**Wood copy lathe: product brief**

**Who and why**
- Joinery and stair shops that turn balusters and legs in runs of ten to a few hundred.
- They need a floor-standing lathe that copies a turned sample or flat template 1:1, and also turns freehand.

**Volume**
- 300 a year.

**Work**
- Up to 1250 mm long between centres.
- Copying: 1150 mm along, 110 mm diameter, profiles 40 mm deep.
- Copies alike within 0.5 mm on diameter.
- Faceplate work up to 180 mm across.
- Slender work, 30 to 80 mm in diameter, can be supported away from its ends.

**Loads and duty**
- Tool force 150 N steady at 110 mm diameter and 1000 rev/min; 250 N for moments.
- End thrust on the work 1200 N.
- Speeds from 600 rev/min or less to 2500 or more, in both directions. Nothing screwed on may come loose.

**Handling**
- One operator. Traverse by hand: 1150 mm in 12 turns or fewer, at most 50 N on the handle against 150 N of feed force.
- Depth of each pass set to 0.5 mm or finer, against a stop.

**Size**
- Floor space in use 2.5 × 1.0 m, handles and sliding parts included.
- 250 kg at most.
- Centres 0.95 to 1.2 m above the floor.

**Must fit**
- Customers' tooling: Morse 2 at both ends, M33 × 3.5 spindle nose.
- Supply 400 V, three-phase, 50 Hz; five-pole 16 A connector, IEC 60309.

**Environment and safety**
- Dry workshop, fine dust and chips.
- No restart by itself after a power failure, or once the drive's cover has been opened.

**Maker**
- A sheet-metal and machining shop that buys its castings.
- The volume pays for casting patterns, but not for press tools or moulds.

## Design

**Which side to cut from**

The steady cut asks for 150 N × 55 mm = 8.3 N m at the spindle, and the momentary one for 13.8 N m. The harder question is where the copying tool goes, because the front must stay free for hand turning.

A cross slide behind the work is the obvious answer. At the brief's limits it needs half the work, 50 mm of stroke, about 150 mm of slide and the sample behind that. This comes to some 370 mm behind the axis, with the slideway under the chips. I cut from below instead. An upright plunger carries the cutter at its top and a follower near its foot, and the sample hangs low at the rear, 140 mm behind the work's axis. A spring lifts the plunger until the follower touches the sample. The main cutting force is then horizontal and tangential, so a little sideways give hardly changes the diameter.

That stack sets the centre height. Above the guides come 41 mm of carriage, 22 to the top of the plunger's sleeve, 16 of gap, 50 of stroke, 62 from the tool holder's seat to the edge, and 29 from the edge to the axis. The sum is 220 mm. With the guides at 835 mm, the centres stand at 1055, about elbow height.

**A bed with a gap in it**

The plunger has to pass through the bed. A cast bed 180 × 100 mm with 15 mm walls would weigh about 104 kg over 1.93 m, too much of a 250 kg machine. I use two guides with 123 mm between them: a ground C45 tube, 50 mm outside and 38.1 inside, and a milled 60 × 80 mm box section behind it. Together they weigh about 31 kg. Two round bars would have to be set parallel in both directions. Here the tube alone steers, while the box carries the rack and stops the carriage from rolling.

A 250 N cut acts up to 240 mm above the tube's axis. The rear rollers run 174 mm behind it, so they take 250 × 240 / 174 = 345 N. Two ball rollers run over the box and two under it, 88 mm apart. On the tube run two cast-nylon bushes, with felts against dust.

The carriage is welded from plate and bored afterwards. A 44:33 gear pair and an 18-tooth pinion of module 1.5 give π × 1.5 × 18 × 44/33 = 113 mm a turn. At the crank's 70 mm radius, 150 N of feed takes 39 N before friction.

**Keeping cutter and follower together**

The plunger is 30 mm C45 in a bronze bush, with a cast-iron nut as its lower bearing 304 mm below. The cut bends it by 250 N × 162 mm = 40 N m, which is 15 MPa.

The follower stands 118 mm behind the plunger, so drag along the sample twists it. A key at 15 mm radius with 0.05 mm of play would let the follower wander 0.4 mm. I put a ball roller on an arm, 70 mm out, in a fork with 0.04 mm of play. That leaves 0.07 mm.

The spring is 3.5 mm wire with a rate of 1.56 N/mm. Shortened by 160 mm it gives 250 N, and 330 N at full stroke. Plunger and lever weigh an estimated 90 N of that. A long hand lever withdraws the cutter. An M14 × 2 screw limits it, pressing 160 mm from the pivot while the link pulls at 86, so a turn gives 0.7 to 1.2 mm of cut over the stroke. The plunger's sleeve moves 45 mm to set the diameter.

**Drive and head**

A 1.1 kW motor at 1400 rev/min gives 7.5 N m. On a frequency converter with a 1:1 belt, that falls short of 8.3. Four belt steps keep the power: 2800, 1950, 1000 and 500 rev/min, with 10.5 N m at 1000. The motor stands under the spindle on a hinged cradle, inside the head column.

Both columns are laser-cut and folded steel, 3 mm thick, on plate feet. The bearing tube is welded in first. Its seats are then bored, and the guide seats' dowel holes reamed, in one set-up, so welding distortion does not reach the alignment. Tail thrust passes from the spindle's shoulder through the front 6208 into the tube. For reverse running, both faceplates and the prong chuck have set screws that bear in a neck behind the nose thread. The small faceplate, 72 mm across, stands in for a screw centre, whose wood screw would unwind in reverse. A plain pin in the spindle centres the work on either plate. The reversing switch is turned by a key, which comes out only in forwards.

**Tailstock and rests**

At full length the tailstock's rear jaw has run off the guide, which saves bed. A middle shoe then carries it, 63 mm behind the clamp. Thrust tips it with 1200 × 220 / 63 = 4.2 kN, against 12 kN from an M10 nut, tightened to 24 N m on a class 8.8 stud. Half that pull would hold the tipping, but grip waxed guides with only 2 × 6000 × 0.1 = 1200 N, no more than the thrust. At 12 kN the clamp's toe carries 6.1 kN at 23 mm, which is about 130 MPa in a section of 46 × 12 mm. The base sees about 150 MPa. Ductile iron and mild steel bear both.

The hand rest clamps by an eccentric shaft at 5 kN. Over 432 mm between its supports, a 25.4 mm shaft sees about 335 MPa. Mild steel would yield, so it is quenched and tempered 42CrMo4. A three-roller steady supports slender work.

The clamps are ductile-iron sand castings from one pattern, 900 a year. The steady frame and the large faceplate are cast too, with 1.5° draft and 3 mm of stock. Round pieces are turned, gears are hobbed and the rack is milled. Motor, belt, bearings, handwheels, grips, switchgear, live centre and drill chuck are bought.

**Order of building**

The columns are welded and coated. Then come guide seats, spindle and both guides. The carriage slides on from the tail end before saddle and tail column close the bed. Copy unit, pattern rail, tailstock and rests follow. Switchgear goes in while the head column is empty, then motor and belt, and last the door, covers and tray. Opening the belt door or losing the supply drops the contactor, and only the start button closes it again.

**Against the brief**

- Length between centres: met, 1440 mm point to point.
- Copying: met, with 1300 mm of travel, 130 mm diameter with the pattern rail raised, and 50 mm depth. Both rests stand between carriage and tailstock, so they come off the bed for full-length copying.
- Likeness within 0.5 mm: to be tested. A 50 N finishing cut lifts the tube by up to 0.16 mm at mid-bed. The tilt costs up to 0.26 mm on diameter before any play. The spring also presses the follower upward with 160 to 240 N, which would bow a free 60 mm sample 1150 mm long by at least 0.7 mm, or 1.4 mm on diameter. Seven steel supports on the rail therefore back a turned sample of 30 to 110 mm every 160 mm; for thicker samples and deep flat templates they come off. The rail is 56 mm deep, since one of 28 would itself bow some 0.16 mm between its screws. It now bows 0.02 mm and its twist adds 0.03, while a support gives 0.04. That is 0.18 mm on diameter, and 0.44 with the tilt. This sum still lacks the carriage's weight and the follower's push, which acts 54 mm behind the rollers and lifts the tube with 240 × 54 / 174 = 74 N, about as much as the cut does. Both have to be worked out before release, and the tube made stiffer if the total passes 0.5 mm.
- Faceplate work: met, 180 mm clears the wound-down cutter by 10 mm. To turn its face, the hand rest is refitted on the head side of the carriage.
- Slender work: 22 to 92 mm in the steady, so met for hand turning. Missed in full-length copying: a 30 mm spindle 1150 mm long bows about 3.6 mm under 50 N. The carriage needs a travelling steady; how it rides over deep profiles has to be tested.
- Tool force: the motor covers the steady cut, 10.5 against 8.3 N m. The 10 × 6 belt then carries 0.86 kW, which isn't yet checked against its maker's rating; if it falls short, the drive needs a stronger belt. The 250 N peak overloads the motor by a third for moments; to be tested.
- End thrust: met, the grip on waxed guides is about 2 × 12,000 × 0.1 = 2400 N against 1200.
- Speeds: met, 500 to 2800 rev/min both ways.
- Nothing loose in reverse: met for both faceplates and the prong chuck. Missed for customers' chucks without such set screws; these run forwards only, with the reversing switch's key drawn out. Whether the buyer can live with that is still to be asked, so the miss stays open. The handbook has to show the two M6 holes over the neck that such a chuck needs.
- Traverse: turns met, 10.2. Hand force to be tested, since 39 N leaves only 11 N for friction.
- Pass depth: met, a quarter turn gives 0.3 mm at most.
- Floor space: met, 2.26 × 0.88 m with tailstock, lever and rest at their furthest.
- Mass: about 232 kg by the model's volumes, without guard, brake and travelling steady. That leaves 18 kg for the three; to be weighed with them.
- Centre height: met, 1055 mm.
- Tooling and supply fits: met, with Morse 2 sockets in spindle and tail quill, an M33 × 3.5 nose and a five-pole 400 V 16 A inlet to IEC 60309.
- No self-restart: met by the contactor circuit.
- Dust and chips: to be tested. The switchgear has a gasketed box, and felts wipe both guides.

I accept some weak spots. On the 500 step the 10 × 6 belt, not the motor, limits lasting power. The spindle has no brake, and the work has no guard over it. Neither may stay so: the work needs a hinged polycarbonate guard, open toward the tool rest and switched like the belt door, and the motor a DC brake, soft enough not to spin chucks loose. What carries the guard clear of tailstock and rests, where the brake fits in the switchgear and how hard it may pull have to be worked out. Changing the nylon bushes means taking off the tail column and saddle.

Not yet in the model that follows, and holding up release: guard, brake, travelling steady.

design.py (build123d, millimetres) builds the pieces and their assembly, and ends with product, the parts list, where each made piece names the folder of its shop programs. Its other words: bodies: what moves as one, the first standing still; joins: how the copies of a body hold; joints: a tree, each at 0 in the pose drawn; stops: copies that meet at the end of a range; loops: pins that close a linkage; couples: gears, screws, belts and cables; followers: pushed along until they touch; springs: their two ends; order: each copy with the way it comes from, and how far; show: about six seconds of the product at work; along: threaded on before the wire is fixed; pushed: stays until it is moved on; yearly: how many are made in a year; spec: the ratings, loads, sizes and flows of such a product; drives: what moves each axis; tools: tool points with their payload; harnesses: wires and cables with their ends, holds and runs, cut to length. Part 1 of 7:

FILE: design.py
"""Floor-standing wood copy lathe, 400 V: twin-guide bed, four-speed belt drive, copy carriage with an upright plunger."""
from math import acos, asin, atan2, cos, degrees, hypot, pi, radians, sin, sqrt, tan

from build123d import *


X, Y, Z = Vector(1, 0, 0), Vector(0, 1, 0), Vector(0, 0, 1)
ADD, CUT, KEEP = Mode.ADD, Mode.SUBTRACT, Mode.INTERSECT

# Sheet gauges and plates in stock
GA22, GA16, GA14, GA11 = 0.76, 1.52, 1.9, 3.04
PL5, PL6, PL8, PL10, PL13, PL16, PL19, PL25 = 4.76, 6.35, 7.94, 9.53, 12.7, 15.88, 19.05, 25.4

# Frame. x = 0 is the head column's wall toward the bed, y = 0 the spindle axis.
SPAN, BED_Z, CENTRE_HEIGHT = 1500, 835, 220
AXIS_Z = BED_Z + CENTRE_HEIGHT
HEAD_W, TAIL_W, COLUMN_Y, CORNER = 330, 185, 160, 36
SHELL, SHELL_BEND = GA11, 3
INNER_Y = COLUMN_Y - SHELL
WALL_Y = COLUMN_Y - CORNER - (SHELL + SHELL_BEND) * tan(pi / 8)  # where a side wall's flat ends
HEAD_X, TAIL_X = -HEAD_W / 2, SPAN + TAIL_W / 2
HEAD_H, HOOD_R = 1183, 212
HOOD_Y, HOOD_Z = HOOD_R - COLUMN_Y, HEAD_H - HOOD_R
TAIL_HOOD_R, TAIL_HOOD_Z, DECK_Z = 52, 755, 742
FOOT_T, FOOT_MARGIN, ANCHOR_INSET, LEVELLING_Y = PL8, 30, 2.5, 126
VENT_X, VENT_L, VENT_W, VENT_ANGLES = -284, 66, 5, (50, 56, 62)
AIR_INLET_XS, AIR_INLET_ZS = (20, 100), range(-40, 41, 16)  # behind the motor
BULKHEAD_X, BULKHEAD_LOW, BULKHEAD_WINDOW_Z = -245, -100, 85

# Bed. Heights count from the top of the guides.
BAR_D, BAR_BORE, BAR_Y = 50, 38.1, -88
BAR_Z = -BAR_D / 2
BEAM_Y, BEAM_W, BEAM_H = 60, 60, 80
BEAM_STOCK, BEAM_STOCK_R, BEAM_WALL = (63.5, 82.55), 8, 6.35  # the box section from which it is milled
BEAM_MID, BEAM_BACK = BEAM_Y + BEAM_W / 2, BEAM_Y + BEAM_W
BED_END = SPAN + TAIL_W
SEAT_XS, SADDLE_X, SEAT_Z = (-SHELL - PL19 / 2, BULKHEAD_X + PL10 + PL19 / 2), BED_END - PL25 / 2, DECK_Z - BED_Z
BEARER_XS = (*SEAT_XS, SADDLE_X)
SEAT_SCREWS = [(y, z) for z in (-2, -45) for y in (-27, 49)]
SEAT_DOWELS, DOWEL_D, DOWEL_L = [(y, -66) for y in (-62, 42)], 8, 20  # reamed in the set-up that bores the spindle's seats
SADDLE_SCREWS, SADDLE_GRIP, GUIDE_SCREW_SINK = (-42, 36), 40, 9
CLAMP_Y, CLAMP_W, CLAMP_Z, CLAMP_TOP, JAW_LOW, JAW_TOP, JAW_SCREWS = -8, 46, -73, -44, -14, 6, (-22, 22)
CLAMP_BACK, CLAMP_PAD_YS, CLAMP_TOE_Z, JAW_L = 47, (52, 80), -92, 60  # the clamp's toe passes between rack and tail deck
CLAMP_SEAT, CLAMP_SEAT_D, CLAMP_STUD_TOP, CORNER_RELIEF, SADDLE_TOP = CLAMP_Z + 2.5, 22, 32, 10, -38
STUD_WAY = (26, 20)  # where the tool rest's stud runs into the tail column

# Spindle and belt drive
NOSE_D, NOSE_PITCH, NOSE_SEAT, NOSE_END = 33, 3.5, 40, 70  # M33 x 3.5
NOSE_NECK_D, NOSE_NECK_L, FACEPLATE_LOCK_Z = 28, 10, 6.8  # set screws in this neck keep faceplate and prong chuck on in reverse
MORSE_D, MORSE_TAPER, MORSE_L = 17.78, 0.05, 64  # Morse 2, DIN 228
MORSE_GRIP = 0.02  # a shank's interference once it is driven home
SPINDLE_BORE, REAR_BORE, BORE_STEP_X, SPINDLE_FLATS, FLATS_L, TUBE_D, TUBE_BORE = 14, 16.5, -30, 46, 12, 86, 57.15
MORSE_THREAD = 22  # M10 in the tail of a Morse 2 shank, DIN 228 A
DRAWBAR_D, DRAWBAR_NECK, DRAWBAR_THREAD, DRAWBAR_KEY, DRAWBAR_SOCKET, BORE_STEP_ANGLE = 15.875, 12, (0, 24), 6, 8, 118
FRONT_SEAT_D, REAR_SEAT_D = 80, 62  # 6208 and 6206
FRONT_BEARING_X, REAR_BEARING_X, TUBE_END = -19, -260, -262
NOSE_CAP_X, NOSE_CAP_D, NOSE_CAP_L, NOSE_CAP_PCD, REAR_CAP_T, REAR_CAP_PCD = 1, 107, 25, 94, 8, 74
LOCK_X, LOCK_TIP, LOCK_PEG, LOCK_THREAD, LOCK_L, LOCK_DRAG_R = 14, 26, 6, 42, 104, 44
LOCK_GUIDE_W, LOCK_GUIDE_L, LOCK_GUIDE_DROP, LOCK_GUIDE_HOLE = 26, 26, 55, 13.5
FACEPLATE_D, FACEPLATE_L, FACEPLATE_BACK, FACEPLATE_RINGS, RING_DEPTH = 204, 42, 30, range(26, 97, 10), 0.75
FACEPLATE_HOLES = [(62, 4, 57), (102, 6, 0), (142, 6, 30), (182, 6, 0)]  # circle, count, first angle
SMALL_PLATE_D, SMALL_PLATE_T, SMALL_PLATE_PCD, SMALL_PLATE_AT = 72, 8, 56, (560, 90)  # it lies in the tray
PULLEY_X, PULLEY_STEP, BELT_STEP, BELT_CENTRES = -333, 14, 2, 467
# The spindle's smallest step stands in the doorway, which leaves 44 for the belt to pass.
SPINDLE_STEPS, MOTOR_STEPS = (66.5, 84, 117, 146), (133, 117, 83.5, 52)  # datum diameters for 2800, 1950, 1000, 500 rpm
PULLEY_L = PULLEY_STEP * len(SPINDLE_STEPS)
PULLEY_BORE, MOTOR_SHAFT_D, PULLEY_KEY, PULLEY_SCREW_Z = 28, 24, (8, 40), 2.5 * PULLEY_STEP
SPINDLE_END, LOCK_NUT_T, TAB_WASHER_T, TAB_SLOT_W, TAB_SLOT_FLOOR = PULLEY_X - 11, 7, 1.25, 5.5, 10.3  # KM5 and MB5, DIN 981 and 5406
MOTOR_X, MOTOR_Z, MOTOR_H, MOTOR_FOOT_T, MOTOR_SHAFT_L = PULLEY_X + PULLEY_L + 2, AXIS_Z - BELT_CENTRES, 90, 10, 50
MOTOR_FEET = [(x, y) for x in (56, 156) for y in (-70, 70)]  # IEC 90S
CRADLE_X, CRADLE_L, PIVOT_Y, PIVOT_Z, STAY_L, LIFT_Y = -255, 170, 112, 468, 165, -60
CRADLE_TOP = MOTOR_Z - MOTOR_H - PIVOT_Z
STAY_HOOK, STAY_SLOT_END, STAY_SLOT_W = STAY_L - 32, STAY_L + 20, 10.5  # the slot takes up 20 of the belt's length
FIN_X, FIN_R, FIN_ANGLES = 107, 80, range(-105, 106, 15)  # the motor's cooling fins

# Door, covers, controls
DOOR_Y, DOOR_Z, DOOR_R, DOOR_DEPTH = 110, 454, 190, 20
DOOR_LAP, DOOR_VENT_Y = 12, 75
DOORWAY_Y = DOOR_Y - DOOR_LAP
DOOR_VENT_ZS = [z + dz for z in (DOOR_Z + 50, AXIS_Z - 20) for dz in (-16, 0, 16)]
HINGE_X, HINGE_Y, HINGE_ZS = -HEAD_W - 8, DOOR_Y + 8, (560, 1040)
LATCH_Y, LATCH_Z = -72, 855
STRAP_Y, STRAP_ZS = DOORWAY_Y - 6, (945, 685)  # the door's earth strap: on the column, on the door
STUD_TO_TIE, TIE_MOUNT_W, TIE_MOUNT_H, LEAD_TIE_Z = 45, 12, 4, 420
DOOR_SWITCH_Z, DOOR_SWITCH_W, DOOR_SWITCH_SCREWS = 700, 16, [(28, -10), (28, 10)]
DOOR_SWITCH_XS, SWITCH_SLIDER_L, SWITCH_STROKE = (-9, 51), 8, 5
TONGUE_Y, TONGUE_L, TONGUE_FOOT_T, TONGUE_SCREWS = DOOR_SWITCH_W / 2 - DOORWAY_Y, 30, 4, (-12, 12)
PANEL_Z, PANEL_W, PANEL_H, PANEL_FRAME_T, BLOCK_DEPTH = 901, 164, 140, 3, 44
PANEL_WINDOW = (PANEL_W - 30, PANEL_H - 30, 6)
PANEL_SCREWS = [(x, z) for x in (-73, 73) for z in (-61, 61)]
MAIN_SWITCH, STOP, START, EMERGENCY = CONTROLS = [(-26, 26), (-42, -27), (-2, -27), (38, -27)]
REVERSER, REVERSER_SHAFT, REVERSER_SCREWS = Vector(26, 26), 8, [(x, z) for x in (-21, 21) for z in (-14, 14)]
REVERSER_DEPTH, PANEL_EARTH, EARTH_STUD_L = 58, (60, 0), 10
COVER_Z, COVER_W, COVER_H, COVER_R = 292, 220, 282, 4
LOUVRES, LOUVRE_PITCH, LOUVRE_L, LOUVRE_W, LOUVRE_H = 14, 14, 108, 9, 5
COVER_SCREWS = [(x, z) for x in (-102, 102) for z in (-133, 133)]
# The switchgear has a dust-tight box; the louvres' air passes between its lid and the cover.
GEAR_PLATE_Y, GEAR_PLATE_W, GEAR_PLATE_H, GEAR_BOX_DEPTH, DIN_RAIL_ZS, EARTH_AT = -34, 250, 256, 100, (56, -64), (20, -101)
GEAR_WINDOW, GEAR_LID, GEAR_LID_SCREWS = (146, 216, 6), (176, 238, 10), [(x, z) for x in (-80.5, 80.5) for z in (-104, 0, 104)]
GASKET_T, GASKET_SQUEEZED = 2, 1.7
SUPPLY_ENTRY, FEED_ENTRY, LOOM_ENTRY, MOTOR_ENTRY = (-40, -22), (101, -83), (101, -48), (52, -100)  # in the floor, the roof, the roof and the back
BREAKER_X, BREAKER_H, CONTACTOR_X, CONTACTOR_H, OVERLOAD_H = -38, 82, 36, 76, 44
TERMINAL_X, TERMINAL_PITCH, TERMINAL_WAYS, TERMINAL_H, TERMINAL_DEPTH = -35.5, 8.2, 6, 46, 44
BREAKER_PITCH, POLE_PITCH, STARTER_W, STARTER_DEPTH, DIN_RAIL_L, DIN_SCREW_XS = 18, 12, 45, 86, 140, (-62, 62)
INLET_PINS, INLET_FLANGE_T, INLET_DEPTH = 26.5, 5, 28
INLET_X, INLET_Z, INLET_SCREWS = -40, 300, [(x, z) for x in (-30, 30) for z in (-30, 30)]
TIE_BAR_X, TIE_BAR_Z, TIE_BAR_D, TIE_BAR_BEND, TIE_BAR_RISE = -48, 520, 6.35, 7, 14
TIE_BAR_LEGS = [(TIE_BAR_RISE, 0), (335, 90), (TIE_BAR_RISE, 180)]
BOX_X, BOX_W, BOX_FLOOR, BOX_TOP, BOX_LID_T, BOARD_H = 106, 92, 94, 128, 4, 10  # the motor's terminal box
BOX_SCREWS = [(x, y) for x in (-39, 39) for y in (-39, 39)]
LINE_POSTS, STAR_POSTS = [[(x, y, BOARD_H) for x in (-16, 0, 16)] for y in (-12, -28)]  # U1 V1 W1 and W2 U2 V2
MOTOR_EARTH, MOTOR_GLAND = (-34, -14, BOARD_H), (BOX_X, BOX_W / 2, 110)

# Tray
TRAY_Y, TRAY_Z, TRAY_SLOPE, TRAY_DEPTH, TRAY_LIP, TRAY_WALL = -124, 319, 10, 244, 52, 76
TRAY_SCREWS, TRAY_SCREW_X = (38, 222), 14
NOTCH_R, NOTCH_XS = 22, [125 * k for k in range(-5, 6)]
TOMMY_X, DRIVE_CENTRE_X, PRONG_CHUCK_X, DRILL_CHUCK_X = 322, 668, 766, 1136  # these lie against its rear wall
HEX_KEY_AT, FINGER_AT, SPANNER_AT, CHUCK_KEY_AT, WING_SCREWS_AT = (590, 190), (792, 190), (845, 195), (1000, 110), [(842, 165), (1277, 185)]

# Carriage. x counts from its middle, heights from the top of the guides.
CARRIAGE_X, CARRIAGE_W, CARRIAGE_TRAVEL = 399.5, 135, (-275, 1025)
CARRIAGE_FRONT, CARRIAGE_BACK, CARRIAGE_LOW, CARRIAGE_TOP = -143, 113, -121, 41
CARRIAGE_IN = CARRIAGE_W / 2 - PL8
GEAR_COVER_T, GEAR_COVER_SINK, GEAR_ROOM = 41, 7, 22
MID_WALL_X, MID_WALL_Y = -2, -3  # the web ends beside the copy quill
GEAR_COVER_SCREWS = [(-32, 14), (52, 21), (-32, -72), (52, -62)]  # behind the handwheel
FLANGE_SEAT, PINION_SEAT, PINION_HOLE, WHEEL_SEAT, FEED_BUSH_D = 62, 34.98, 30, 18, 26
SLIDE_BUSH_D, SLIDE_BUSH_ZS, SLIDE_BUSH_PLAY, BUSH_PIN_Z, BUSH_PIN_L = 56, (-22, 4), 0.3, -5, 5  # pressed in and swollen in room air, the nylon keeps 0.15 of play
FLANGE_T, FLANGE_SCREWS = 7, [(u, v) for u in (-27, 27) for v in (-27, 27)]
MODULE, BACKLASH, WHEEL_TEETH, SHAFT_TEETH, PINION_TEETH = 1.5, 0.12, 44, 33, 18  # 113.1 of feed a turn
FEED_X, PINION_Z, FEED_WHEEL_R, FEED_HUB_L, FEED_CRANK, GEAR_PIN_Z = 21.5, -87, 81, 26, Vector(70, 0, 44), 17
FEED_WHEEL_Z, WHEEL_DISC_Z, WHEEL_WASHER_D, WHEEL_WASHER_T = GEAR_COVER_T + 2, 23, 28, 4
GEAR_HUB_L, WHEEL_KEY_Z = 15, 8
FEED_Z = PINION_Z + MODULE * (WHEEL_TEETH + SHAFT_TEETH) / 2
RACK_Z, RACK_W, RACK_H, RACK_PITCH, RACK_TEETH = PINION_Z + MODULE * PINION_TEETH / 2, 9.525, 19.05, pi * MODULE, 290
RACK_X = CARRIAGE_X + FEED_X - 66 * RACK_PITCH
GEAR_FACE, PINION_FACE = (2, 12), (BEAM_Y - RACK_W - 2 - CARRIAGE_FRONT, BEAM_Y - 1 - CARRIAGE_FRONT)
GEAR_ROOMS = [MODULE * (teeth + 2) + 5 for teeth in (WHEEL_TEETH, SHAFT_TEETH)]
RACK_SCREWS, RACK_SCREW_Z = [33 + 260 * k for k in range(6)], 9.5
STOP_XS = [CARRIAGE_X + end + side * (CARRIAGE_W / 2 + 6.5) for end, side in zip(CARRIAGE_TRAVEL, (-1, 1))]
STOP_Z = -38
ROLLER_D, ROLLER_Y, ROLLER_SHIM_T = 26, 92, 2
ROLLER_XS, ROLLER_BLOCK_L = (-44, 44), 108  # two rollers over the rear guide and two under it keep the carriage from pitching
ROLLER_SCREWS, ROLLER_SCREW_Y, ROLLER_SINK = (-24, 24), 8, 6.5
ROLLER_SEAT = CARRIAGE_TOP - PL13 - GA16 - ROLLER_D / 2
WIPER_Y, WIPER_SCREWS, WIPER_SCREW_Z, FELT_T = 88, (-14, 14), 10, 2
OILER_AT, QUILL_LOCK_Z = (-14, BAR_Y), 10

# Copy unit. Heights count from the floor.
QUILL_DX, QUILL_Y, QUILL_D, QUILL_Z, QUILL_L, QUILL_TRAVEL = -24.5, 22, 50, 558, 340, (-21, 24)
QUILL_X = CARRIAGE_X + QUILL_DX
PLUNGER_D, SPIGOT_D, PLUNGER_Z, STROKE, HOLDER_Z = 30, 25, 512, 50, 964
PRELOAD_Z, PRELOAD_L, SPRING_L, COLLAR_L, SPRING_STEM_D = 540, 40, 220, 24, 29
GUIDE_BUSH_L, GUIDE_BUSH_GRIP, GUIDE_BUSH_CLOSES = 60, 0.08, 0.05  # its bore is turned large by what the press closes it
BUSH_OILER_Z, OIL_GROOVE_W, OIL_GROOVE_D, OIL_HOLE = 882, 8, 37, 3
QUILL_BORE, QUILL_THREAD, GUIDE_BUSH_D, WIPER_RING_H, QUILL_OILER_Z = 38.1, 30, 40, 4, 660
PRELOAD_HEAD, PRELOAD_NECK = 13, 16
GUIDE_BUSH_Z = QUILL_L - WIPER_RING_H - GUIDE_BUSH_L
SPRING_Z = PRELOAD_Z + PRELOAD_L
SPRING_D, SPRING_WIRE, SPRING_COILS, SPRING_FREE = 37, 3.5, 26, 380  # 250 N fitted, of which plunger and lever weigh 90; 330 N at full stroke
# A ball roller on an arm takes the follower's twist on the plunger; it runs in a fork inside the carriage.
TORQUE_Z, TORQUE_SEAT, TORQUE_ARM_L, TORQUE_FLATS, TORQUE_THREAD, TORQUE_WAY = SPRING_Z + SPRING_L + COLLAR_L / 2, 15.5, 48.5, 15.875, 15, 19
FORK_Y, FORK_W, FORK_TOP, FORK_GAP, FORK_SCREWS = QUILL_Y - TORQUE_SEAT - TORQUE_ARM_L - ROLLER_SHIM_T - 4, 53.975, 26, ROLLER_D + 0.04, (-20, 20)
FORK_FOOT, FORK_THROAT = CARRIAGE_LOW + PL13, TORQUE_Z + QUILL_TRAVEL[1] + 1 - BED_Z
COTTER_D, COTTER_BAR, COTTER_OFFSET = 16, 15.875, 5.5  # a cotter's axis lies this far outside the shaft that it grips
COTTERS = {"Small cotter": (SPIGOT_D, 9, 8.5), "Small cotter nut": (SPIGOT_D, 17, 8), "Large cotter": (QUILL_D, 23, 8.5), "Large cotter nut": (QUILL_D, 20, 8)}
HOLDER_SPIGOT_L, HOLDER_COTTER_Z, QUILL_SLOT_W, QUILL_SLOT_DEPTH = 26, 15, 8.1, 2.5
HOLDER_W, HOLDER_FRONT, HOLDER_BROW, HOLDER_BACK, HOLDER_ROOF, HOLDER_R = 34, -19, 26, 68, 16, 4
CUTTER_Z, CUTTER_D, CUTTER_L, CUTTER_FLAT, CUTTER_SCREWS = 53, 16, 88, 7, (60, 80)  # the screws count from the edge
CUTTER_TILT = 5  # the clearance angle; it also keeps holder and screws under the work
CUTTER_SEAT = Pos(0, -QUILL_Y, CUTTER_Z) * Rot(90 - CUTTER_TILT, 0, 90)  # in the tool holder
GOUGE_D, GOUGE_L, GOUGE_RIDGE, GOUGE_WALL, GOUGE_LAND, GOUGE_BEVEL, FLUTE_L, FLUTE_R = 25.4, 34, 9, 3.25, 0.02, 6, 26, 0.794
BRACKET_Z, BRACKET_W, BRACKET_FRONT, BRACKET_BACK, PLUNGER_BRACKET_W = QUILL_Z + 2, 63.5, -56, 30, 38.1
BRACKET_SCREWS = [(x, PL25 / 2 + z) for x in (-24, 24) for z in (-7, 7)]
LEVER_X, LEVER_Y, LEVER_Z, LEVER_DROOP, LEVER_D = QUILL_X - 71, 88, BRACKET_Z + PL25 / 2, 8, 14.287
LEVER_BLADE_L, LEVER_ARM, STOP_BAR_ARM, LEVER_STEM_L, LEVER_BEND, LEVER_THREAD = 115, 86, 164, 70, 30, 14
LEVER_EYE_D, LEVER_BORE, LEVER_MOUTH, LEVER_PIN_D, LEVER_PIN_THREAD = PL25, 15, 16, 10, 22  # the pin's shoulder takes the lever's twist and side push
LEVER_LEGS = [(112, -LEVER_DROOP), (151, 25.5), (216, 83), (38, 44)]  # length, rise toward the operator
LINK_X, LINK_Y, LINK_Z = LEVER_X + PL10 / 2, QUILL_Y, 525
DEPTH_Y, DEPTH_Z, DEPTH_TILT, DEPTH_SCREW_L, DEPTH_BALL_R = -78, 569, 22, 116.5, 5
LUG_W, LUG_T, LUG_FRONT = 28.575, 11.112, -14
LUG_END = (QUILL_Y + BRACKET_FRONT - PL5 - DEPTH_Y) / cos(radians(DEPTH_TILT))
FOLLOWER_X, FOLLOWER_Y, FOLLOWER_Z, FOLLOWER_L, FOLLOWER_TRAVEL = QUILL_X + 34, 140, 479, 91, (-12, 20)
ARM_FLAT, ARM_END, BARREL_FLOOR, RAM_THREAD, FINGER_FOOT = 19.5, (-21, 12), 10, 47, 12
RAM_D, RAM_SLOT_W, RAM_SLOT_FLOOR, FOLLOWER_SCREW_L = 32, 6.1, 13, 60
CLIP_WINDOW_H, CLIP_WINDOW_Y, CLIP_WINDOW = 7, 11, [(x, BARREL_FLOOR + 3) for x in (-7, 7)]
RAM_Z, RAM_L, FINGER_Z, FINGER_NOSE, BLUNT_NOSE, FOLLOWER_LOCK_Z, FINGER_SPACER_L = 26, 106, 86, 3, 6, 81, 12
FOLLOWER_ARM_SCREWS = [(y, z) for y in (-12, 12) for z in (4.4, 21)]

# Pattern rail and holders
RAIL_X, RAIL_Y, RAIL_Z, RAIL_L, RAIL_H, RAIL_PITCH = 762, FOLLOWER_Y + PL16 / 2 + PL8, 695, 1474, 56, 20
RAIL_HOLE_Z, TAB_HOLE_Z, RAIL_SCREW_Z, RAIL_LIFT, RAIL_TAB_W = 18, 42, 95, 25, 40
RAIL_TABS = [478 * (k - 1.5) for k in range(4)]
RAIL_KNOBS, RAIL_KNOB_Y, RAIL_NUT_Z, KNOB_BRACKET_Z = (-667, 667), RAIL_Y + PL6 / 2, 785, 811
KNOB_BRACKET_SCREWS, KNOB_BRACKET_BACK, KNOB_POCKET = (-15, 15), 12, 10
RAIL_NOTCH_W, RAIL_NOTCH_Z = 14, 28  # the knobs' screws dip into the raised rail
SUPPORT_XS, SUPPORT_Z, SUPPORT_W, SUPPORT_H, SUPPORT_LIP, SUPPORT_SLOT = range(-480, 481, 160), 667, 50, 108, 32, (55, 95)  # set for a sample of 80
HOLDER_XS, HOLDER_SHIFT, TEMPLATE_SHIFT, PATTERN_Z, ARM_SCREW_ZS, CENTRE_COLLAR = (92, 1412), 14, 33, 627, (16, 47), 56
PATTERN_CENTRE_D = 10

# Tailstock. x counts from its middle, heights from the top of the guides.
TAILSTOCK_X, TAILSTOCK_W, TAILSTOCK_FRONT, TAILSTOCK_BACK, TAILSTOCK_H, TAILSTOCK_R = 1582.5, 171, -98, 36, 261, 75
TAIL_BASE_W, TAIL_BASE_L, TAIL_BASE_Y, TAIL_BASE_TOP, TAIL_JAW_XS = TAILSTOCK_W + 6, 227, -8.5, JAW_TOP + PL13, (-65, 65)
TAIL_CLAMP_X, TAIL_STOP_Z, TAIL_STOP_L = -47, -60, 14.8  # the clamp meets a screw and its nut in the saddle
SHOE_FRONT, SHOE_SCREWS = -12, [(x, JAW_SCREWS[1]) for x in (-12, 12)]
TAIL_DRAINS, TAIL_DRAIN_D = [(x, 27) for x in (-4, 4)], 3.5
BARREL_D, BARREL_START, BARREL_END, TAIL_CAP_T, TAIL_CAP_PCD, TAIL_CAP_SINK = 63.5, -90, 102, 11, 52, 4
TAIL_QUILL_D, TAIL_QUILL_L, TAIL_QUILL_X, TAIL_QUILL_TRAVEL = 42, 195, -178, (-80, 20)
TAIL_SCREW_L, EJECTOR_L, TAIL_JOURNAL, THRUST_T, TAIL_NUT_L, TAIL_PIN_Z, TAIL_END_PLAY = 128, 10, 15, 4, 25, 5.5, 0.3
TAIL_PAD_W, TAIL_PAD_Y, TAIL_BUSH_D, LOCK_PAD_T, TAIL_OILER_X = 38.1, BEAM_Y + 22, 20, 2, -35
TAIL_KEY_SEAT, TAIL_KEY_SEAT_D, TAIL_KEY_THREAD, TAIL_SLOT_W, TAIL_SLOT_FLOOR = 30.5, 16, 9, 6.1, 17.5
TAIL_WHEEL_Z, TAIL_HUB_L, TAIL_CRANK, TAIL_CRANK_ANGLE, TAIL_WHEEL_HOLES = 22, 18, Vector(53, 0, 29), -105, (62, 3, 60)
TAIL_LOCK_X, TAIL_KEY_X, TAIL_LOCK_D, TAIL_LOCK_BEND, TAIL_LOCK_LEGS = -53.5, -12, 9.525, 18, [(26, 90), (68, 25)]

# Tool rest and steady
REST_X, BANJO_W, BANJO_H, BANJO_WALL, BANJO_FRONT, BANJO_BACK = 771, 44.45, 50.8, 3, -255, 187
BANJO_R = 5
BANJO_TRAVEL, BANJO_SLOT_W = (-60, 160), 10.4
POST_Y, POST_D, SOCKET_H, POST_LOCK_Z = -210, 28, 71, 47
POST_Z, POST_L = 82, 106  # the blade goes down to 14 under the centres
LOCK_BOSS_D, LOCK_BOSS_L = 15.875, 15
BLADE_L, BLADE_W, BLADE_TILT, BLADE_BEVEL = 300, 84, 45, 5
REST_HUB_D, REST_HUB_L, REST_STEM_D, REST_STEM_L = 41, 23, 11.112, 125
REST_LEVER_RAKE, REST_LEVER_DROOP = 30, 4  # when it clamps, its grip stays above the guides however the base is swung
ECCENTRIC, ECCENTRIC_D, ECCENTRIC_RISE = 1.5, 25.4, 3.5  # a third of a turn clamps with 5 kN
ECCENTRIC_Z = BANJO_H / 2 + ECCENTRIC_RISE
JOURNAL_D, JOURNAL_SEAT, JOURNAL_L, REST_HUB_BORE, REST_HUB_GAP, REST_KEY_L, REST_STEM_SUNK = 20, 26, 10.2, 14, 0.2, 16, 7
JOURNAL_PLAY = 0.2  # the journals tilt in it as the shaft bows
# The eye keeps 1.7 from the tube's sides, and its sole more than the eccentric's whole throw from the floor.
DRAW_EYE_D, DRAW_EYE_W, DRAW_EYE_H, DRAW_EYE_L, DRAW_EYE_SOLE, DRAW_EYE_CHAMFER = 28.5, 34.925, 40, 50, -22.5, 3
DRAW_HOLE, DRAW_STUD_END, DRAW_STUD_L = 10.2, 8, 120
DRAW_STUD_TOP = ECCENTRIC_Z + DRAW_EYE_SOLE + DRAW_STUD_END
STEADY_X, STEADY_R, STEADY_BORE, STEADY_T, STEADY_SCREW_R, STEADY_ROLLER_R = 1079, 97, 74, 35, 86, 24
STEADY_ANGLES, STEADY_OPENS, STEADY_GROOVE, STEADY_BASE_W, STEADY_BASE_TOP = (0, 120, 240), 35, 4, 48, 20
STEADY_SOLE_YS = (BAR_Y - JAW_L / 2 - 2, BAR_Y + JAW_L / 2 + 2)
STEADY_MOUTH, STEADY_WAIST, STEADY_CHIN = 47, -107, 106  # half the opening's angle; the rib's height; the lower arm's radius
STEADY_GROOVE_W, STEADY_BOSS, STEADY_SEATS, STEADY_SEATS_END, STEADY_LOCK_ANGLE = 20.2, 2, STEADY_BASE_TOP - 3, 12, 255

# Accessories, handles, castings
PRONG_D, PRONG_T, PRONG_ROOT, PRONG_TIP, PRONG_START, PRONG_BEVEL = 30, 4, 18, 26, 7, 6.2
CHUCK_D, CHUCK_PRONG_D, CHUCK_BACK, CHUCK_THREAD, CHUCK_DEPTH = 46, 40, -48, 32, 40
CHUCK_LOCK_Z, CHUCK_SCREW_L = CHUCK_BACK + FACEPLATE_LOCK_Z, 8
TOMMY_L, TOMMY_HOLE, TOMMY_DEPTH, WING_SCREW_L, WING_HUB_D = 125, 10.2, 15, 16, 15
GRIP_THREAD, LIFT_STEM_L = 14, 12
STEMS = {"Lift stem": (12.7, LIFT_STEM_L, 8, 14), "Lever stem": (11.112, LEVER_STEM_L, 8, 12)}
PIVOT_THREAD, ROLLER_THREAD, LINK_THREAD, TAIL_LOCK_THREAD = 15, 7.5, 9, 12
DRAFT, CASTING_STOCK = 1.5, 3
QUENCH_R = 0.762  # milled inside corners of what is hardened
BUSH_GRIP = 0.05  # the oversize of bought bushes and oilers
PIN_PLAY = 0.2  # at each side of what swings on a shoulder screw

# Fasteners by thread size
PITCH = {3: 0.5, 4: 0.7, 5: 0.8, 6: 1, 8: 1.25, 10: 1.5, 12: 1.75, 14: 2, 16: 2}
RELIEF = {6: (4.5, 2), 8: (6.2, 2), 10: (7.8, 2.5), 12: (9.4, 3)}  # diameter, width
CAP_HEAD = {4: (7, 3), 5: (8.5, 4), 6: (10, 5), 8: (13, 6), 10: (16, 8)}  # diameter, key
HEXAGON = {5: (8, 3.5, 4.7), 6: (10, 4, 5.2), 8: (13, 5.3, 6.8), 10: (16, 6.4, 8.4)}  # across flats, head, nut
STIFF_NUT = {8: (12.2, 10.4, 9.2), 10: (15, 12.8, 11.4)}  # the crown's diameter at its foot and at its top, height
PAN_HEAD = {3: (5.6, 2.4), 4: (8, 3.1), 5: (9.5, 3.7)}
RIVET_NUT, RIVET_NUT_RIM = {6: (9, 14), 8: (11, 16)}, 1  # hole, length as set
GLAND = {16: (19, 10.6, 9), 25: (29, 15.5, 11)}  # across flats, the cap's radius, the seal's bore
WASHER = {4: (4.3, 9), 5: (5.3, 10), 6: (6.4, 12), 8: (8.4, 16), 10: (10.5, 20)}  # bore, diameter
WASHER_T = {4: 0.8, 5: 1, 6: 1.6, 8: 1.6, 10: 2}


# ---------------------------------------------------------------- Features

def at(x=0, y=0, z=0, way=Z, across=None):
    """A place whose z points along way, and whose x along across."""
    across = across or (Y if abs(way.X) > 0.5 else X)
    return Plane(origin=(x, y, z), x_dir=across, z_dir=way).location


def way_of(place):
    return place.z_axis.direction


def polar(r, angle):
    return r * cos(radians(angle)), r * sin(radians(angle))


def bolt_circle(d, count=4, start=45):
    return [polar(d / 2, start + 360 * k / count) for k in range(count)]


def both(size):
    return -size, size


def outline(points):
    """A sketch through corners (u, v), or (u, v, radius) where they are rounded."""
    with BuildSketch() as sketch:
        with BuildLine():
            Polyline(*[p[:2] for p in points], close=True)
        make_face()
        for u, v, radius in (p for p in points if len(p) == 3):
            fillet(sketch.vertices().sort_by_distance((u, v, 0))[0], radius)
    return sketch.sketch


def oblong(w, h, r=0, centre=(0, 0)):
    return [(centre[0] + u * w / 2, centre[1] + v * h / 2, r)[:3 if r else 2] for u, v in ((-1, -1), (1, -1), (1, 1), (-1, 1))]


def octagon(w, h, corner, r=0):
    half = [(w / 2 - corner, -h / 2), (w / 2, corner - h / 2), (w / 2, h / 2 - corner), (w / 2 - corner, h / 2)]
    return [(side * u, side * v, r)[:3 if r else 2] for side in (1, -1) for u, v in half]


def hexagon(flats):
    return bolt_circle(flats / cos(pi / 6), 6, 0)


def slot(a, b, width):
    with BuildSketch() as sketch:
        SlotCenterPoint(((a[0] + b[0]) / 2, (a[1] + b[1]) / 2), b, width)
    return sketch.sketch


def folded(line, t, r):
    """The section of a sheet that lies to the left of a line, bent at its corners with the inner radius r."""
    points = [Vector(p) for p in line]
    lefts = [Z.cross(b - a).normalized() for a, b in zip(points, points[1:])]
    near, far = [], []
    for p, a, b in zip(points, lefts[:1] + lefts, lefts + lefts[-1:]):
        q, turn = p + (a + b) * (t / (1 + a.dot(b))), a.cross(b).Z
        near.append((p.X, p.Y) + ((r + t * (turn > 0),) if abs(turn) > 1e-6 else ()))
        far.append((q.X, q.Y) + ((r + t * (turn < 0),) if abs(turn) > 1e-6 else ()))
    return near + far[::-1]


def slab(axis, shape, start, end, mode=ADD):
    """Extrudes corners or a sketch along an axis: "X" takes (y, z), "Y" (x, z), "Z" (x, y)."""
    plane, way = {"X": (Plane.YZ, X), "Y": (Plane.XZ, Y), "Z": (Plane.XY, Z)}[axis]
    sketch = outline(shape) if isinstance(shape, list) else shape
    extrude(Pos(way * start) * (plane * sketch), end - start, dir=way, mode=mode)


def drafted(shape, start, end, mode=ADD, angle=DRAFT):
    """Extrudes corners (y, z) or a sketch along x, narrowing by the draft."""
    sketch = outline(shape) if isinstance(shape, list) else shape
    body = extrude(Plane.YZ.offset(start) * sketch, end - start, dir=X, mode=Mode.PRIVATE).solid()
    walls = body.faces().filter_by(Axis.X, reverse=True)
    add(body.draft(walls, Plane((start, 0, 0), z_dir=X * (end - start)), angle), mode=mode)


def block(xs, ys, zs, mode=ADD):
    with Locations((sum(xs) / 2, sum(ys) / 2, sum(zs) / 2)):
        Box(abs(xs[1] - xs[0]), abs(ys[1] - ys[0]), abs(zs[1] - zs[0]), mode=mode)


def rods(d, places, way, length, mode=ADD):
    with Locations(*[at(*p, way) for p in places]):
        Cylinder(d / 2, length, align=(Align.CENTER, Align.CENTER, Align.MIN), mode=mode)


def holes(d, places, way, depth):
    rods(d, places, way, depth, CUT)


def core(d):
    """The tap drill of a coarse thread."""
    return round(d - PITCH[d] + 0.01, 1)


def tapped(d, places, way, depth):
    """Blind threads, with the core hole three pitches deeper."""
    holes(d, places, way, depth)
    holes(core(d), places, way, depth + 3 * PITCH[d])


def turned(points, mode=ADD, place=Location()):
    """Revolves corners (r, z) about z."""
    revolve(place * (Plane.XZ * outline(points)), Axis.Z.located(place), mode=mode)


def bored(d, mouth, floor, lead=0.5):
    """A seat about z, with a lead-in at its mouth."""
    turned([(0, mouth), (d / 2 + lead, mouth), (d / 2, mouth + (lead if floor > mouth else -lead)), (d / 2, floor), (0, floor)], CUT)


def drilled_out(d, mouth, floor, angle=140):
    """A hole about z that ends in its drill's point."""
    point = d / 2 / tan(radians(angle / 2))
    turned([(0, mouth), (d / 2, mouth), (d / 2, floor), (0, floor + (point if floor > mouth else -point))], CUT)


def steps(start, *lands, bore=0, lead=0.5, bore_lead=0.5):
    """The corners of a stepped shaft: each land is (diameter, z of its end); both ends are chamfered, and so is a bore of 12 or more."""
    points, z = [], start
    for d, end in lands:
        points += [(d / 2, z), (d / 2, end)]
        z = end
    (r0, z0), (r1, z1), r = points[0], points[-1], bore / 2
    inside = [(r, z1), (r, z0)] if bore < 12 else [(r + bore_lead, z1), (r, z1 - bore_lead), (r, z0 + bore_lead), (r + bore_lead, z0)]
    return [(r0 - lead, z0), (r0, z0 + lead), *points[1:-1], (r1, z1 - lead), (r1 - lead, z1), *inside]


KEYS = {4: (4, 2.5, 1.8), 5: (5, 3, 2.3), 6: (6, 3.5, 2.8), 8: (7, 4, 3.3)}  # DIN 6885 by width: height, depth in shaft, in hub


def key_seat(shaft, width, length, z):
    slab("X", slot((0, z - (length - width) / 2), (0, z + (length - width) / 2), width), shaft / 2 - KEYS[width][1], shaft, CUT)


def keyway(bore, width, zs):
    block((0, bore / 2 + KEYS[width][2]), both(width / 2 + 0.01), zs, CUT)


def morse_socket(mouth, inward):
    depth = MORSE_L + 3
    turned([(0, mouth), (MORSE_D / 2, mouth), ((MORSE_D - MORSE_TAPER * depth) / 2, mouth + inward * depth), (0, mouth + inward * depth)], CUT)


def morse_shank(proud=5):
    """Corners of a Morse 2 shank with the socket's mouth at z = 0."""
    r = lambda z: (MORSE_D + MORSE_GRIP + MORSE_TAPER * z) / 2
    return [(0, -MORSE_L), (r(-MORSE_L) - 1, -MORSE_L), (r(1 - MORSE_L), 1 - MORSE_L), (r(proud), proud)]


def gear_outline(teeth):
    """A 20 degree involute wheel with a tooth on +x."""
    pitch_r, pressure = MODULE * teeth / 2, radians(20)
    base, tip, root = pitch_r * cos(pressure), pitch_r + MODULE, pitch_r - 1.25 * MODULE
    involute = lambda a: tan(a) - a
    half = lambda r: degrees((RACK_PITCH / 2 - BACKLASH) / (2 * pitch_r) + involute(pressure) - involute(acos(min(base / r, 1))))
    low = max(base, root)
    radii = [low, (low + tip) / 2, tip]
    with BuildSketch() as sketch:
        with BuildLine():
            for k in range(teeth):
                a, b = 360 * k / teeth, 360 * (k + 1) / teeth
                for side in (-1, 1):
                    ThreePointArc(*[polar(r, a + side * half(r)) for r in radii])
                    if low > root:
                        Line(polar(root, a + side * half(low)), polar(low, a + side * half(low)))
                ThreePointArc(polar(tip, a - half(tip)), polar(tip, a), polar(tip, a + half(tip)))
                ThreePointArc(polar(root, a + half(low)), polar(root, (a + b) / 2), polar(root, b - half(low)))
        make_face()
    return sketch.sketch


def leg_ends(legs):
    points = [Vector(0, 0)]
    for length, rise in legs:
        points.append(points[-1] + Vector(polar(length, rise)))
    return points


def bent_rod(d, legs, radius):
    """Sweeps a rod in the xz plane along legs (length, rise)."""
    with BuildLine() as path:
        FilletPolyline(*[(end.X, 0, end.Y) for end in leg_ends(legs)], radius=radius)
    u, v = polar(1, legs[0][1])
    with BuildSketch(Plane(origin=(0, 0, 0), z_dir=(u, 0, v))) as section:
        Circle(d / 2)
    sweep(section.sketch, path.line)


def rod_end(legs):
    """The place at a bent rod's end, z along its last leg."""
    end, (u, v) = leg_ends(legs)[-1], polar(1, legs[-1][1])
    return at(end.X, 0, end.Y, Vector(u, 0, v), Y)


# ---------------------------------------------------------------- Standard parts

def shank(d, length):
    return [(0, -length), (d / 2 - 0.5, -length), (d / 2, 0.5 - length)]


def make_cap_screw(d, length):
    head, key = CAP_HEAD[d]
    with BuildPart() as part:
        turned([*shank(d, length), (d / 2, 0), (head / 2, 0), (head / 2, 0.9 * d), (head / 2 - 0.1 * d, d), (0, d)])
        slab("Z", hexagon(key), 0.45 * d, d, CUT)
    return part.part


def hex_head(flats, low, top):
    slab("Z", hexagon(flats), low, top)
    turned([(flats / 2 - 0.2, top), (flats, top), (flats, top - 0.3 * flats)], CUT)


def make_hex_bolt(d, length):
    flats, head, _ = HEXAGON[d]
    with BuildPart() as part:
        hex_head(flats, 0, head)
        turned([*shank(d, length), (d / 2, 0), (0, 0)])
    return part.part


def make_pan_screw(d, length):
    head, high = PAN_HEAD[d]
    with BuildPart() as part:
        turned([*shank(d, length), (d / 2, 0), (head / 2, 0), (head / 2, high, 0.55 * high), (0, high)])
        block(both(0.45 * d), both(0.5), (high / 2, high), CUT)
        block(both(0.5), both(0.45 * d), (high / 2, high), CUT)
    return part.part


def make_sunk_screw(d, length):
    with BuildPart() as part:
        turned([*shank(d, length), (d / 2, -0.62 * d), (1.12 * d, 0), (0, 0)])
        slab("Z", hexagon(d - 2), -0.4 * d, 0, CUT)
    return part.part


def countersink(d, place):
    turned([(0, 0), (1.12 * d, 0), (0, -1.12 * d)], CUT, place)


def make_set_screw(d, length):
    with BuildPart() as part:
        turned([*shank(d, length), (d / 2, 0), (0, 0)])
        slab("Z", hexagon(d / 2), -3.5, 0, CUT)
    return part.part


def make_drag_screw():
    with BuildPart() as part:
        turned([(0, -6), (1.25, -6), (1.25, -4), (2, -4), (2, 0), (0, 0)])
        slab("Z", hexagon(2), -2, 0, CUT)
    return part.part


def make_nut(d):
    flats, _, high = HEXAGON[d]
    with BuildPart() as part:
        hex_head(flats, 0, high)
        holes(d, [(0, 0, 0)], Z, high)
    return part.part


def make_stiff_nut(d):
    (wide, narrow, top), high = STIFF_NUT[d], HEXAGON[d][2]
    with BuildPart() as part:
        add(make_nut(d))
        turned([(d / 2, high), (wide / 2, high), (narrow / 2, top), (d / 2, top)])
    return part.part


def make_thin_nut(d, flats, high):
    with BuildPart() as part:
        slab("Z", hexagon(flats), 0, high)
        holes(d, [(0, 0, 0)], Z, high)
    return part.part


def make_clinch_nut():
    with BuildPart() as part:
        turned([(2.5, -0.9), (3.2, -0.9), (3.2, 0), (4.35, 0), (4.35, 2), (2.5, 2)])
    return part.part


def make_rivet_nut(d):
    """Countersunk and as set in the rear guide; its thread lies behind the bulge."""
    (hole, length), wall = RIVET_NUT[d], BEAM_WALL - (BEAM_STOCK[1] - BEAM_H) / 2
    r = hole / 2
    with BuildPart() as part:
        turned([(d / 2, -length), (r, -length), (r, -wall - 2), (r + 1.5, -wall - 1.5), (r + 1.5, -wall), (r, -wall), (r, -RIVET_NUT_RIM), (r + RIVET_NUT_RIM, 0),
                (r - 1, 0), (r - 1, d - length), (d / 2, d - length)])
    return part.part


def make_circlip(groove, outside, high, gap):
    with BuildPart() as part:
        add(make_ring(groove, outside, high))
        block((0, outside), both(gap / 2), (0, high), CUT)
    return part.part


def make_spring_pin(length):
    return make_circlip(2.4, 4.08, length, 0.6)


def make_ring(bore, outside, high):
    """A washer, shim, bush or bearing ring."""
    with BuildPart() as part:
        rods(outside, [(0, 0, 0)], Z, high)
        holes(bore, [(0, 0, 0)], Z, high)
    return part.part


def make_pin(d, length):
    with BuildPart() as part:
        turned(steps(0, (d, length), lead=0.4))
    return part.part


def make_stud(d, length):
    with BuildPart() as part:
        turned([*shank(d, length), (d / 2, 0), (0, 0)])
    return part.part


def make_draw_stud():
    """z = 0 is its short end, which is driven in to the thread's run-out."""
    with BuildPart() as part:
        turned(steps(-DRAW_STUD_L, (10, 0)))
    return part.part


def make_key(shaft, width, length):
    """A round-ended key, about the axis of its shaft."""
    high, sunk, _ = KEYS[width]
    with BuildPart() as part:
        slab("X", slot((0, (width - length) / 2), (0, (length - width) / 2), width), shaft / 2 - sunk, shaft / 2 - sunk + high)
    return part.part


def shoulder_screw(d, shoulder, grip, thread, flats):
    """z = 0 is the shoulder that seats; the thread points to -z."""
    neck, wide = RELIEF[d]
    with BuildPart() as part:
        hex_head(flats, grip, grip + 4)
        turned(steps(-thread, (d, -wide), (neck, 0), (shoulder, grip + 2), lead=0.7 * PITCH[d]))
    return part.part


def make_grip(thread=8):
    with BuildPart() as part:
        turned([(0, 0), (8, 0), (11, 42), (11, 55, 3), (0, 55)])
        holes(thread, [(0, 0, 0)], Z, 16)
    return part.part


def make_crank_grip(length):
    with BuildPart() as part:
        turned([(4.1, 3.2), (7, 3.2), (12, 0.65 * length, 60), (10.5, length, 2), (6.5, length), (6.5, length - 5), (4.1, length - 5)])
    return part.part


def make_crank_pin(length):
    with BuildPart() as part:
        turned(steps(-10, (8, 0), (14, 3), (8, length - 4.8), (12, length - 0.5)))
        block(both(6), both(0.6), (length - 2, length), CUT)
    return part.part


def make_clamp_lever(d, stud, hub, high, arm):
    """An adjustable clamp lever with a threaded stud, or else a tapped hole; its arm points to +x."""
    thread = shank(d, stud) if stud else [(0, 2 * d), (d / 2, 2 * d)]
    with BuildPart() as part:
        turned([*thread, (d / 2, 0), (0.4 * hub, 0), (0.4 * hub, 0.25 * high), (hub / 2, 0.25 * high), (hub / 2, high, 3), (0, high)])
        rise = high + 0.25 * arm
        slab("Y", [(0, 0.5 * high), (arm, rise - 0.45 * hub, 3), (arm, rise, 3), (0, high - 4)], -0.27 * hub, 0.27 * hub)
    return part.part


# ---------------------------------------------------------------- Columns

def foot(width):
    slab("Z", octagon(width + 2 * FOOT_MARGIN, 2 * (COLUMN_Y + FOOT_MARGIN), CORNER, 12), 0, FOOT_T)
    holes(13, [(x, y, 0) for x in both(width / 2 - ANCHOR_INSET) for y in both(COLUMN_Y)], Z, FOOT_T)  # anchors
    holes(10, [(x, y, 0) for x in both((width + FOOT_MARGIN) / 2) for y in both(LEVELLING_Y)], Z, FOOT_T)  # M10, levelling


def make_head_foot():
    """It shuts the drive and the switchgear in from below."""
    with BuildPart() as part:
        foot(HEAD_W)
    return part.part


def make_tail_foot():
    with BuildPart() as part:
        foot(TAIL_W)
        slab("Z", oblong(TAIL_W - 50, 2 * COLUMN_Y - 50, 40), 0, FOOT_T, CUT)
    return part.part


def arch(half, low, radius, corner=0):
    """An outline (y, z) whose upper front corner runs with the hood."""
    start = degrees(acos((-half - HOOD_Y) / radius))
    on_arc = lambda angle: Vector(HOOD_Y, HOOD_Z) + Vector(polar(radius, angle))
    with BuildSketch() as sketch:
        with BuildLine():
            Polyline(on_arc(start), (-half, low), (half, low), (half, HOOD_Z + radius), on_arc(90))
            ThreePointArc(on_arc(90), on_arc((90 + start) / 2), on_arc(start))
        make_face()
        if corner:
            fillet([v for v in sketch.vertices() if abs(abs(v.X) - half) < 0.01], corner)
    return sketch.sketch


def corner_flange(side, z, radius=0):
    """Adds to a side wall its 45 degree bend and flange. They end flat at z, or under a hood that curls in from z with that radius."""
    outer, inner = SHELL_BEND + SHELL, radius - SHELL
    top = lambda y: z + (sqrt(max(inner ** 2 - (abs(y) - INNER_Y + inner) ** 2, 0)) if radius else 0)
    on_bend = lambda r, angle: Vector(r * cos(angle) - outer, side * (WALL_Y + r * sin(angle)), FOOT_T)
    raised = lambda p, y: Vector(p.X, p.Y, top(y))
    pairs = [(on_bend(outer, k * pi / 16), on_bend(SHELL_BEND, k * pi / 16)) for k in range(5)]
    loft([Face(Wire.make_polygon([a, b, raised(b, a.Y), raised(a, a.Y)])) for a, b in pairs])
    root, inside = pairs[-1]
    on_flange = lambda y: root + Vector(-1, side, 0) * (y - abs(root.Y))
    tip = on_flange(INNER_Y)
    with BuildLine() as edge:
        Polyline(raised(root, root.Y), root, tip, raised(tip, tip.Y))
        if radius:
            swept = acos(1 - (INNER_Y - abs(root.Y)) / inner)
            Spline(*[raised(on_flange(y), y) for y in (INNER_Y - inner * (1 - cos(swept * k / 12)) for k in range(13))])
        else:
            Line(raised(tip, tip.Y), raised(root, root.Y))
    extrude(Face(edge.wire()), SHELL, dir=(inside - root).normalized())

def hood(width, z, radius, angle, flat=0):
    """Adds a column's front sheet: it curls back from z through angle, and widens there over the corner flanges."""
    on_arc = lambda r, a: Vector(radius - COLUMN_Y, z) + Vector(polar(r, 180 - a))
    inner = radius - SHELL
    with BuildSketch() as section:
        with BuildLine():
            for r in (radius, inner):
                Line((on_arc(r, 0).X, FOOT_T), on_arc(r, 0))
                ThreePointArc(on_arc(r, 0), on_arc(r, angle / 2), on_arc(r, angle))
                if flat:
                    Line(on_arc(r, angle), on_arc(r, angle) + X * flat)
            Line((-COLUMN_Y, FOOT_T), (-INNER_Y, FOOT_T))
            Line(on_arc(radius, angle) + X * flat, on_arc(inner, angle) + X * flat)
        make_face()
    slab("X", section.sketch, *both(width / 2))
    edge = lambda a: width / 2 - CORNER + SHELL + inner * (1 - cos(radians(a)))
    run_out = degrees(acos(1 - (CORNER - SHELL + 1) / inner))
    for side in (-1, 1):
        block((side * edge(0), side * width), (-COLUMN_Y - 1, 1 - INNER_Y), (0, z), CUT)
        cuts = [[(side * x, *tuple(on_arc(r, a))[:2]) for x, r in ((edge(a), inner - 1), (edge(a), radius + 1), (width, radius + 1), (width, inner - 1))]
                for a in (run_out * k / 10 for k in range(11))]
        loft([Face(Wire.make_polygon(corners)) for corners in cuts], mode=CUT)


def head_wall():
    slab("X", arch(WALL_Y, FOOT_T, HOOD_R - SHELL), -SHELL, 0)
    corner_flange(-1, HOOD_Z, HOOD_R)
    corner_flange(1, HEAD_H - SHELL)


def make_head_bed_wall():
    outer = SHELL + SHELL_BEND
    with BuildPart() as part:
        head_wall()
        holes(NOSE_CAP_D + 0.4, [(0, 0, AXIS_Z)], -X, SHELL)
        holes(BAR_D + 4, [(0, BAR_Y, BED_Z + BAR_Z)], -X, SHELL)
        slab("Z", [(0, BEAM_Y - 2), (0, WALL_Y + outer), (-outer, WALL_Y), (-outer, BEAM_Y - 2)], BED_Z - BEAM_H - 2, BED_Z + 2, CUT)
        holes(9, [(0, y, BED_Z + z) for y, z in SEAT_SCREWS], -X, SHELL)
        holes(DOWEL_D, [(0, y, BED_Z + z) for y, z in SEAT_DOWELS], -X, SHELL)
    return part.part


def make_head_door_wall():
    with BuildPart() as part:
        head_wall()
        slab("X", arch(DOORWAY_Y, DOOR_Z + DOOR_LAP, DOOR_R - DOOR_LAP, 10), -SHELL, 0, CUT)
        for y, z, more in ((-DOORWAY_Y, LATCH_Z, 0), (DOORWAY_Y, STRAP_ZS[0], STUD_TO_TIE)):  # tongues for the latch and the earth strap
            slab("X", oblong(24, 18 + more, 4, (y, z - more / 2)), -SHELL, 0)
        mirror(about=Plane.YZ, mode=Mode.REPLACE)
    return part.part


def make_head_hood():
    with BuildPart() as part:
        hood(HEAD_W, HOOD_Z, HOOD_R, 90, COLUMN_Y - HOOD_Y)
        for side in (-1, 1):
            x = side * HEAD_W / 2
            slab("Z", [(x, COLUMN_Y - CORNER), (x, COLUMN_Y), (x - side * CORNER, COLUMN_Y)], HOOD_Z, HEAD_H, CUT)
        for angle in VENT_ANGLES:
            u, v = polar(1, 180 - angle)
            extrude(at(VENT_X - HEAD_X, HOOD_Y, HOOD_Z, Vector(0, u, v)) * slot(*[(x, 0) for x in both((VENT_L - VENT_W) / 2)], VENT_W), HOOD_R + 1, mode=CUT)
        slab("Y", oblong(*PANEL_WINDOW, (0, PANEL_Z)), -COLUMN_Y, -INNER_Y, CUT)
        slab("Y", oblong(COVER_W - 40, COVER_H - 40, 10, (0, COVER_Z)), -COLUMN_Y, -INNER_Y, CUT)
        holes(4, [(x, -COLUMN_Y, PANEL_Z + z) for x, z in PANEL_SCREWS], Y, SHELL)
        holes(5, [(x, -COLUMN_Y, COVER_Z + z) for x, z in COVER_SCREWS], Y, SHELL)
    return part.part


def make_head_back():
    with BuildPart() as part:
        block(both(HEAD_W / 2 - CORNER + SHELL), (0, SHELL), (FOOT_T, HEAD_H - SHELL))
        holes(52, [(INLET_X, 0, INLET_Z)], Y, SHELL)
        holes(4, [(INLET_X + x, 0, INLET_Z + z) for x, z in INLET_SCREWS], Y, SHELL)
        for z in AIR_INLET_ZS:
            slab("Y", slot(*[(x, MOTOR_Z + z) for x in AIR_INLET_XS], VENT_W), 0, SHELL, CUT)
    return part.part


def make_bulkhead():
    with BuildPart() as part:
        half = [(INNER_Y, BULKHEAD_LOW), (INNER_Y, 60), (62, 150, 30), (62, CENTRE_HEIGHT + 62, 50)]
        slab("X", half + [(-p[0], *p[1:]) for p in reversed(half)], 0, PL10)
        slab("X", oblong(70, 100, 25, (0, BULKHEAD_WINDOW_Z)), 0, PL10, CUT)
        slab("X", oblong(104, 40, 8, (0, BULKHEAD_LOW)), 0, PL10, CUT)  # the motor passes here
        slab("X", oblong(24, 30, 6, (-INNER_Y, PANEL_Z + PANEL_SCREWS[0][1] - BED_Z)), 0, PL10, CUT)
        holes(TUBE_D + 0.3, [(0, 0, CENTRE_HEIGHT)], X, PL10)
        holes(BAR_D + 2, [(0, BAR_Y, BAR_Z)], X, PL10)
        slab("X", oblong(BEAM_W + 2, BEAM_H + 2, 2, (BEAM_MID, -BEAM_H / 2)), 0, PL10, CUT)
        holes(9, [(0, y, z) for y, z in SEAT_SCREWS], X, PL10)
        holes(DOWEL_D, [(0, y, z) for y, z in SEAT_DOWELS], X, PL10)
    return part.part


def make_tail_wall():
    with BuildPart() as part:
        block((-SHELL, 0), both(WALL_Y), (FOOT_T, DECK_Z))
        for side in (-1, 1):
            corner_flange(side, TAIL_HOOD_Z, TAIL_HOOD_R)
    return part.part


def make_tail_bed_wall():
    with BuildPart() as part:
        add(make_tail_wall())
        slab("X", oblong(STUD_WAY[0], 2 * STUD_WAY[1], 5, (-CLAMP_Y, DECK_Z)), -SHELL, 0, CUT)
    return part.part


def make_tail_hood():
    with BuildPart() as part:
        hood(TAIL_W, TAIL_HOOD_Z, TAIL_HOOD_R, 74)
    return part.part
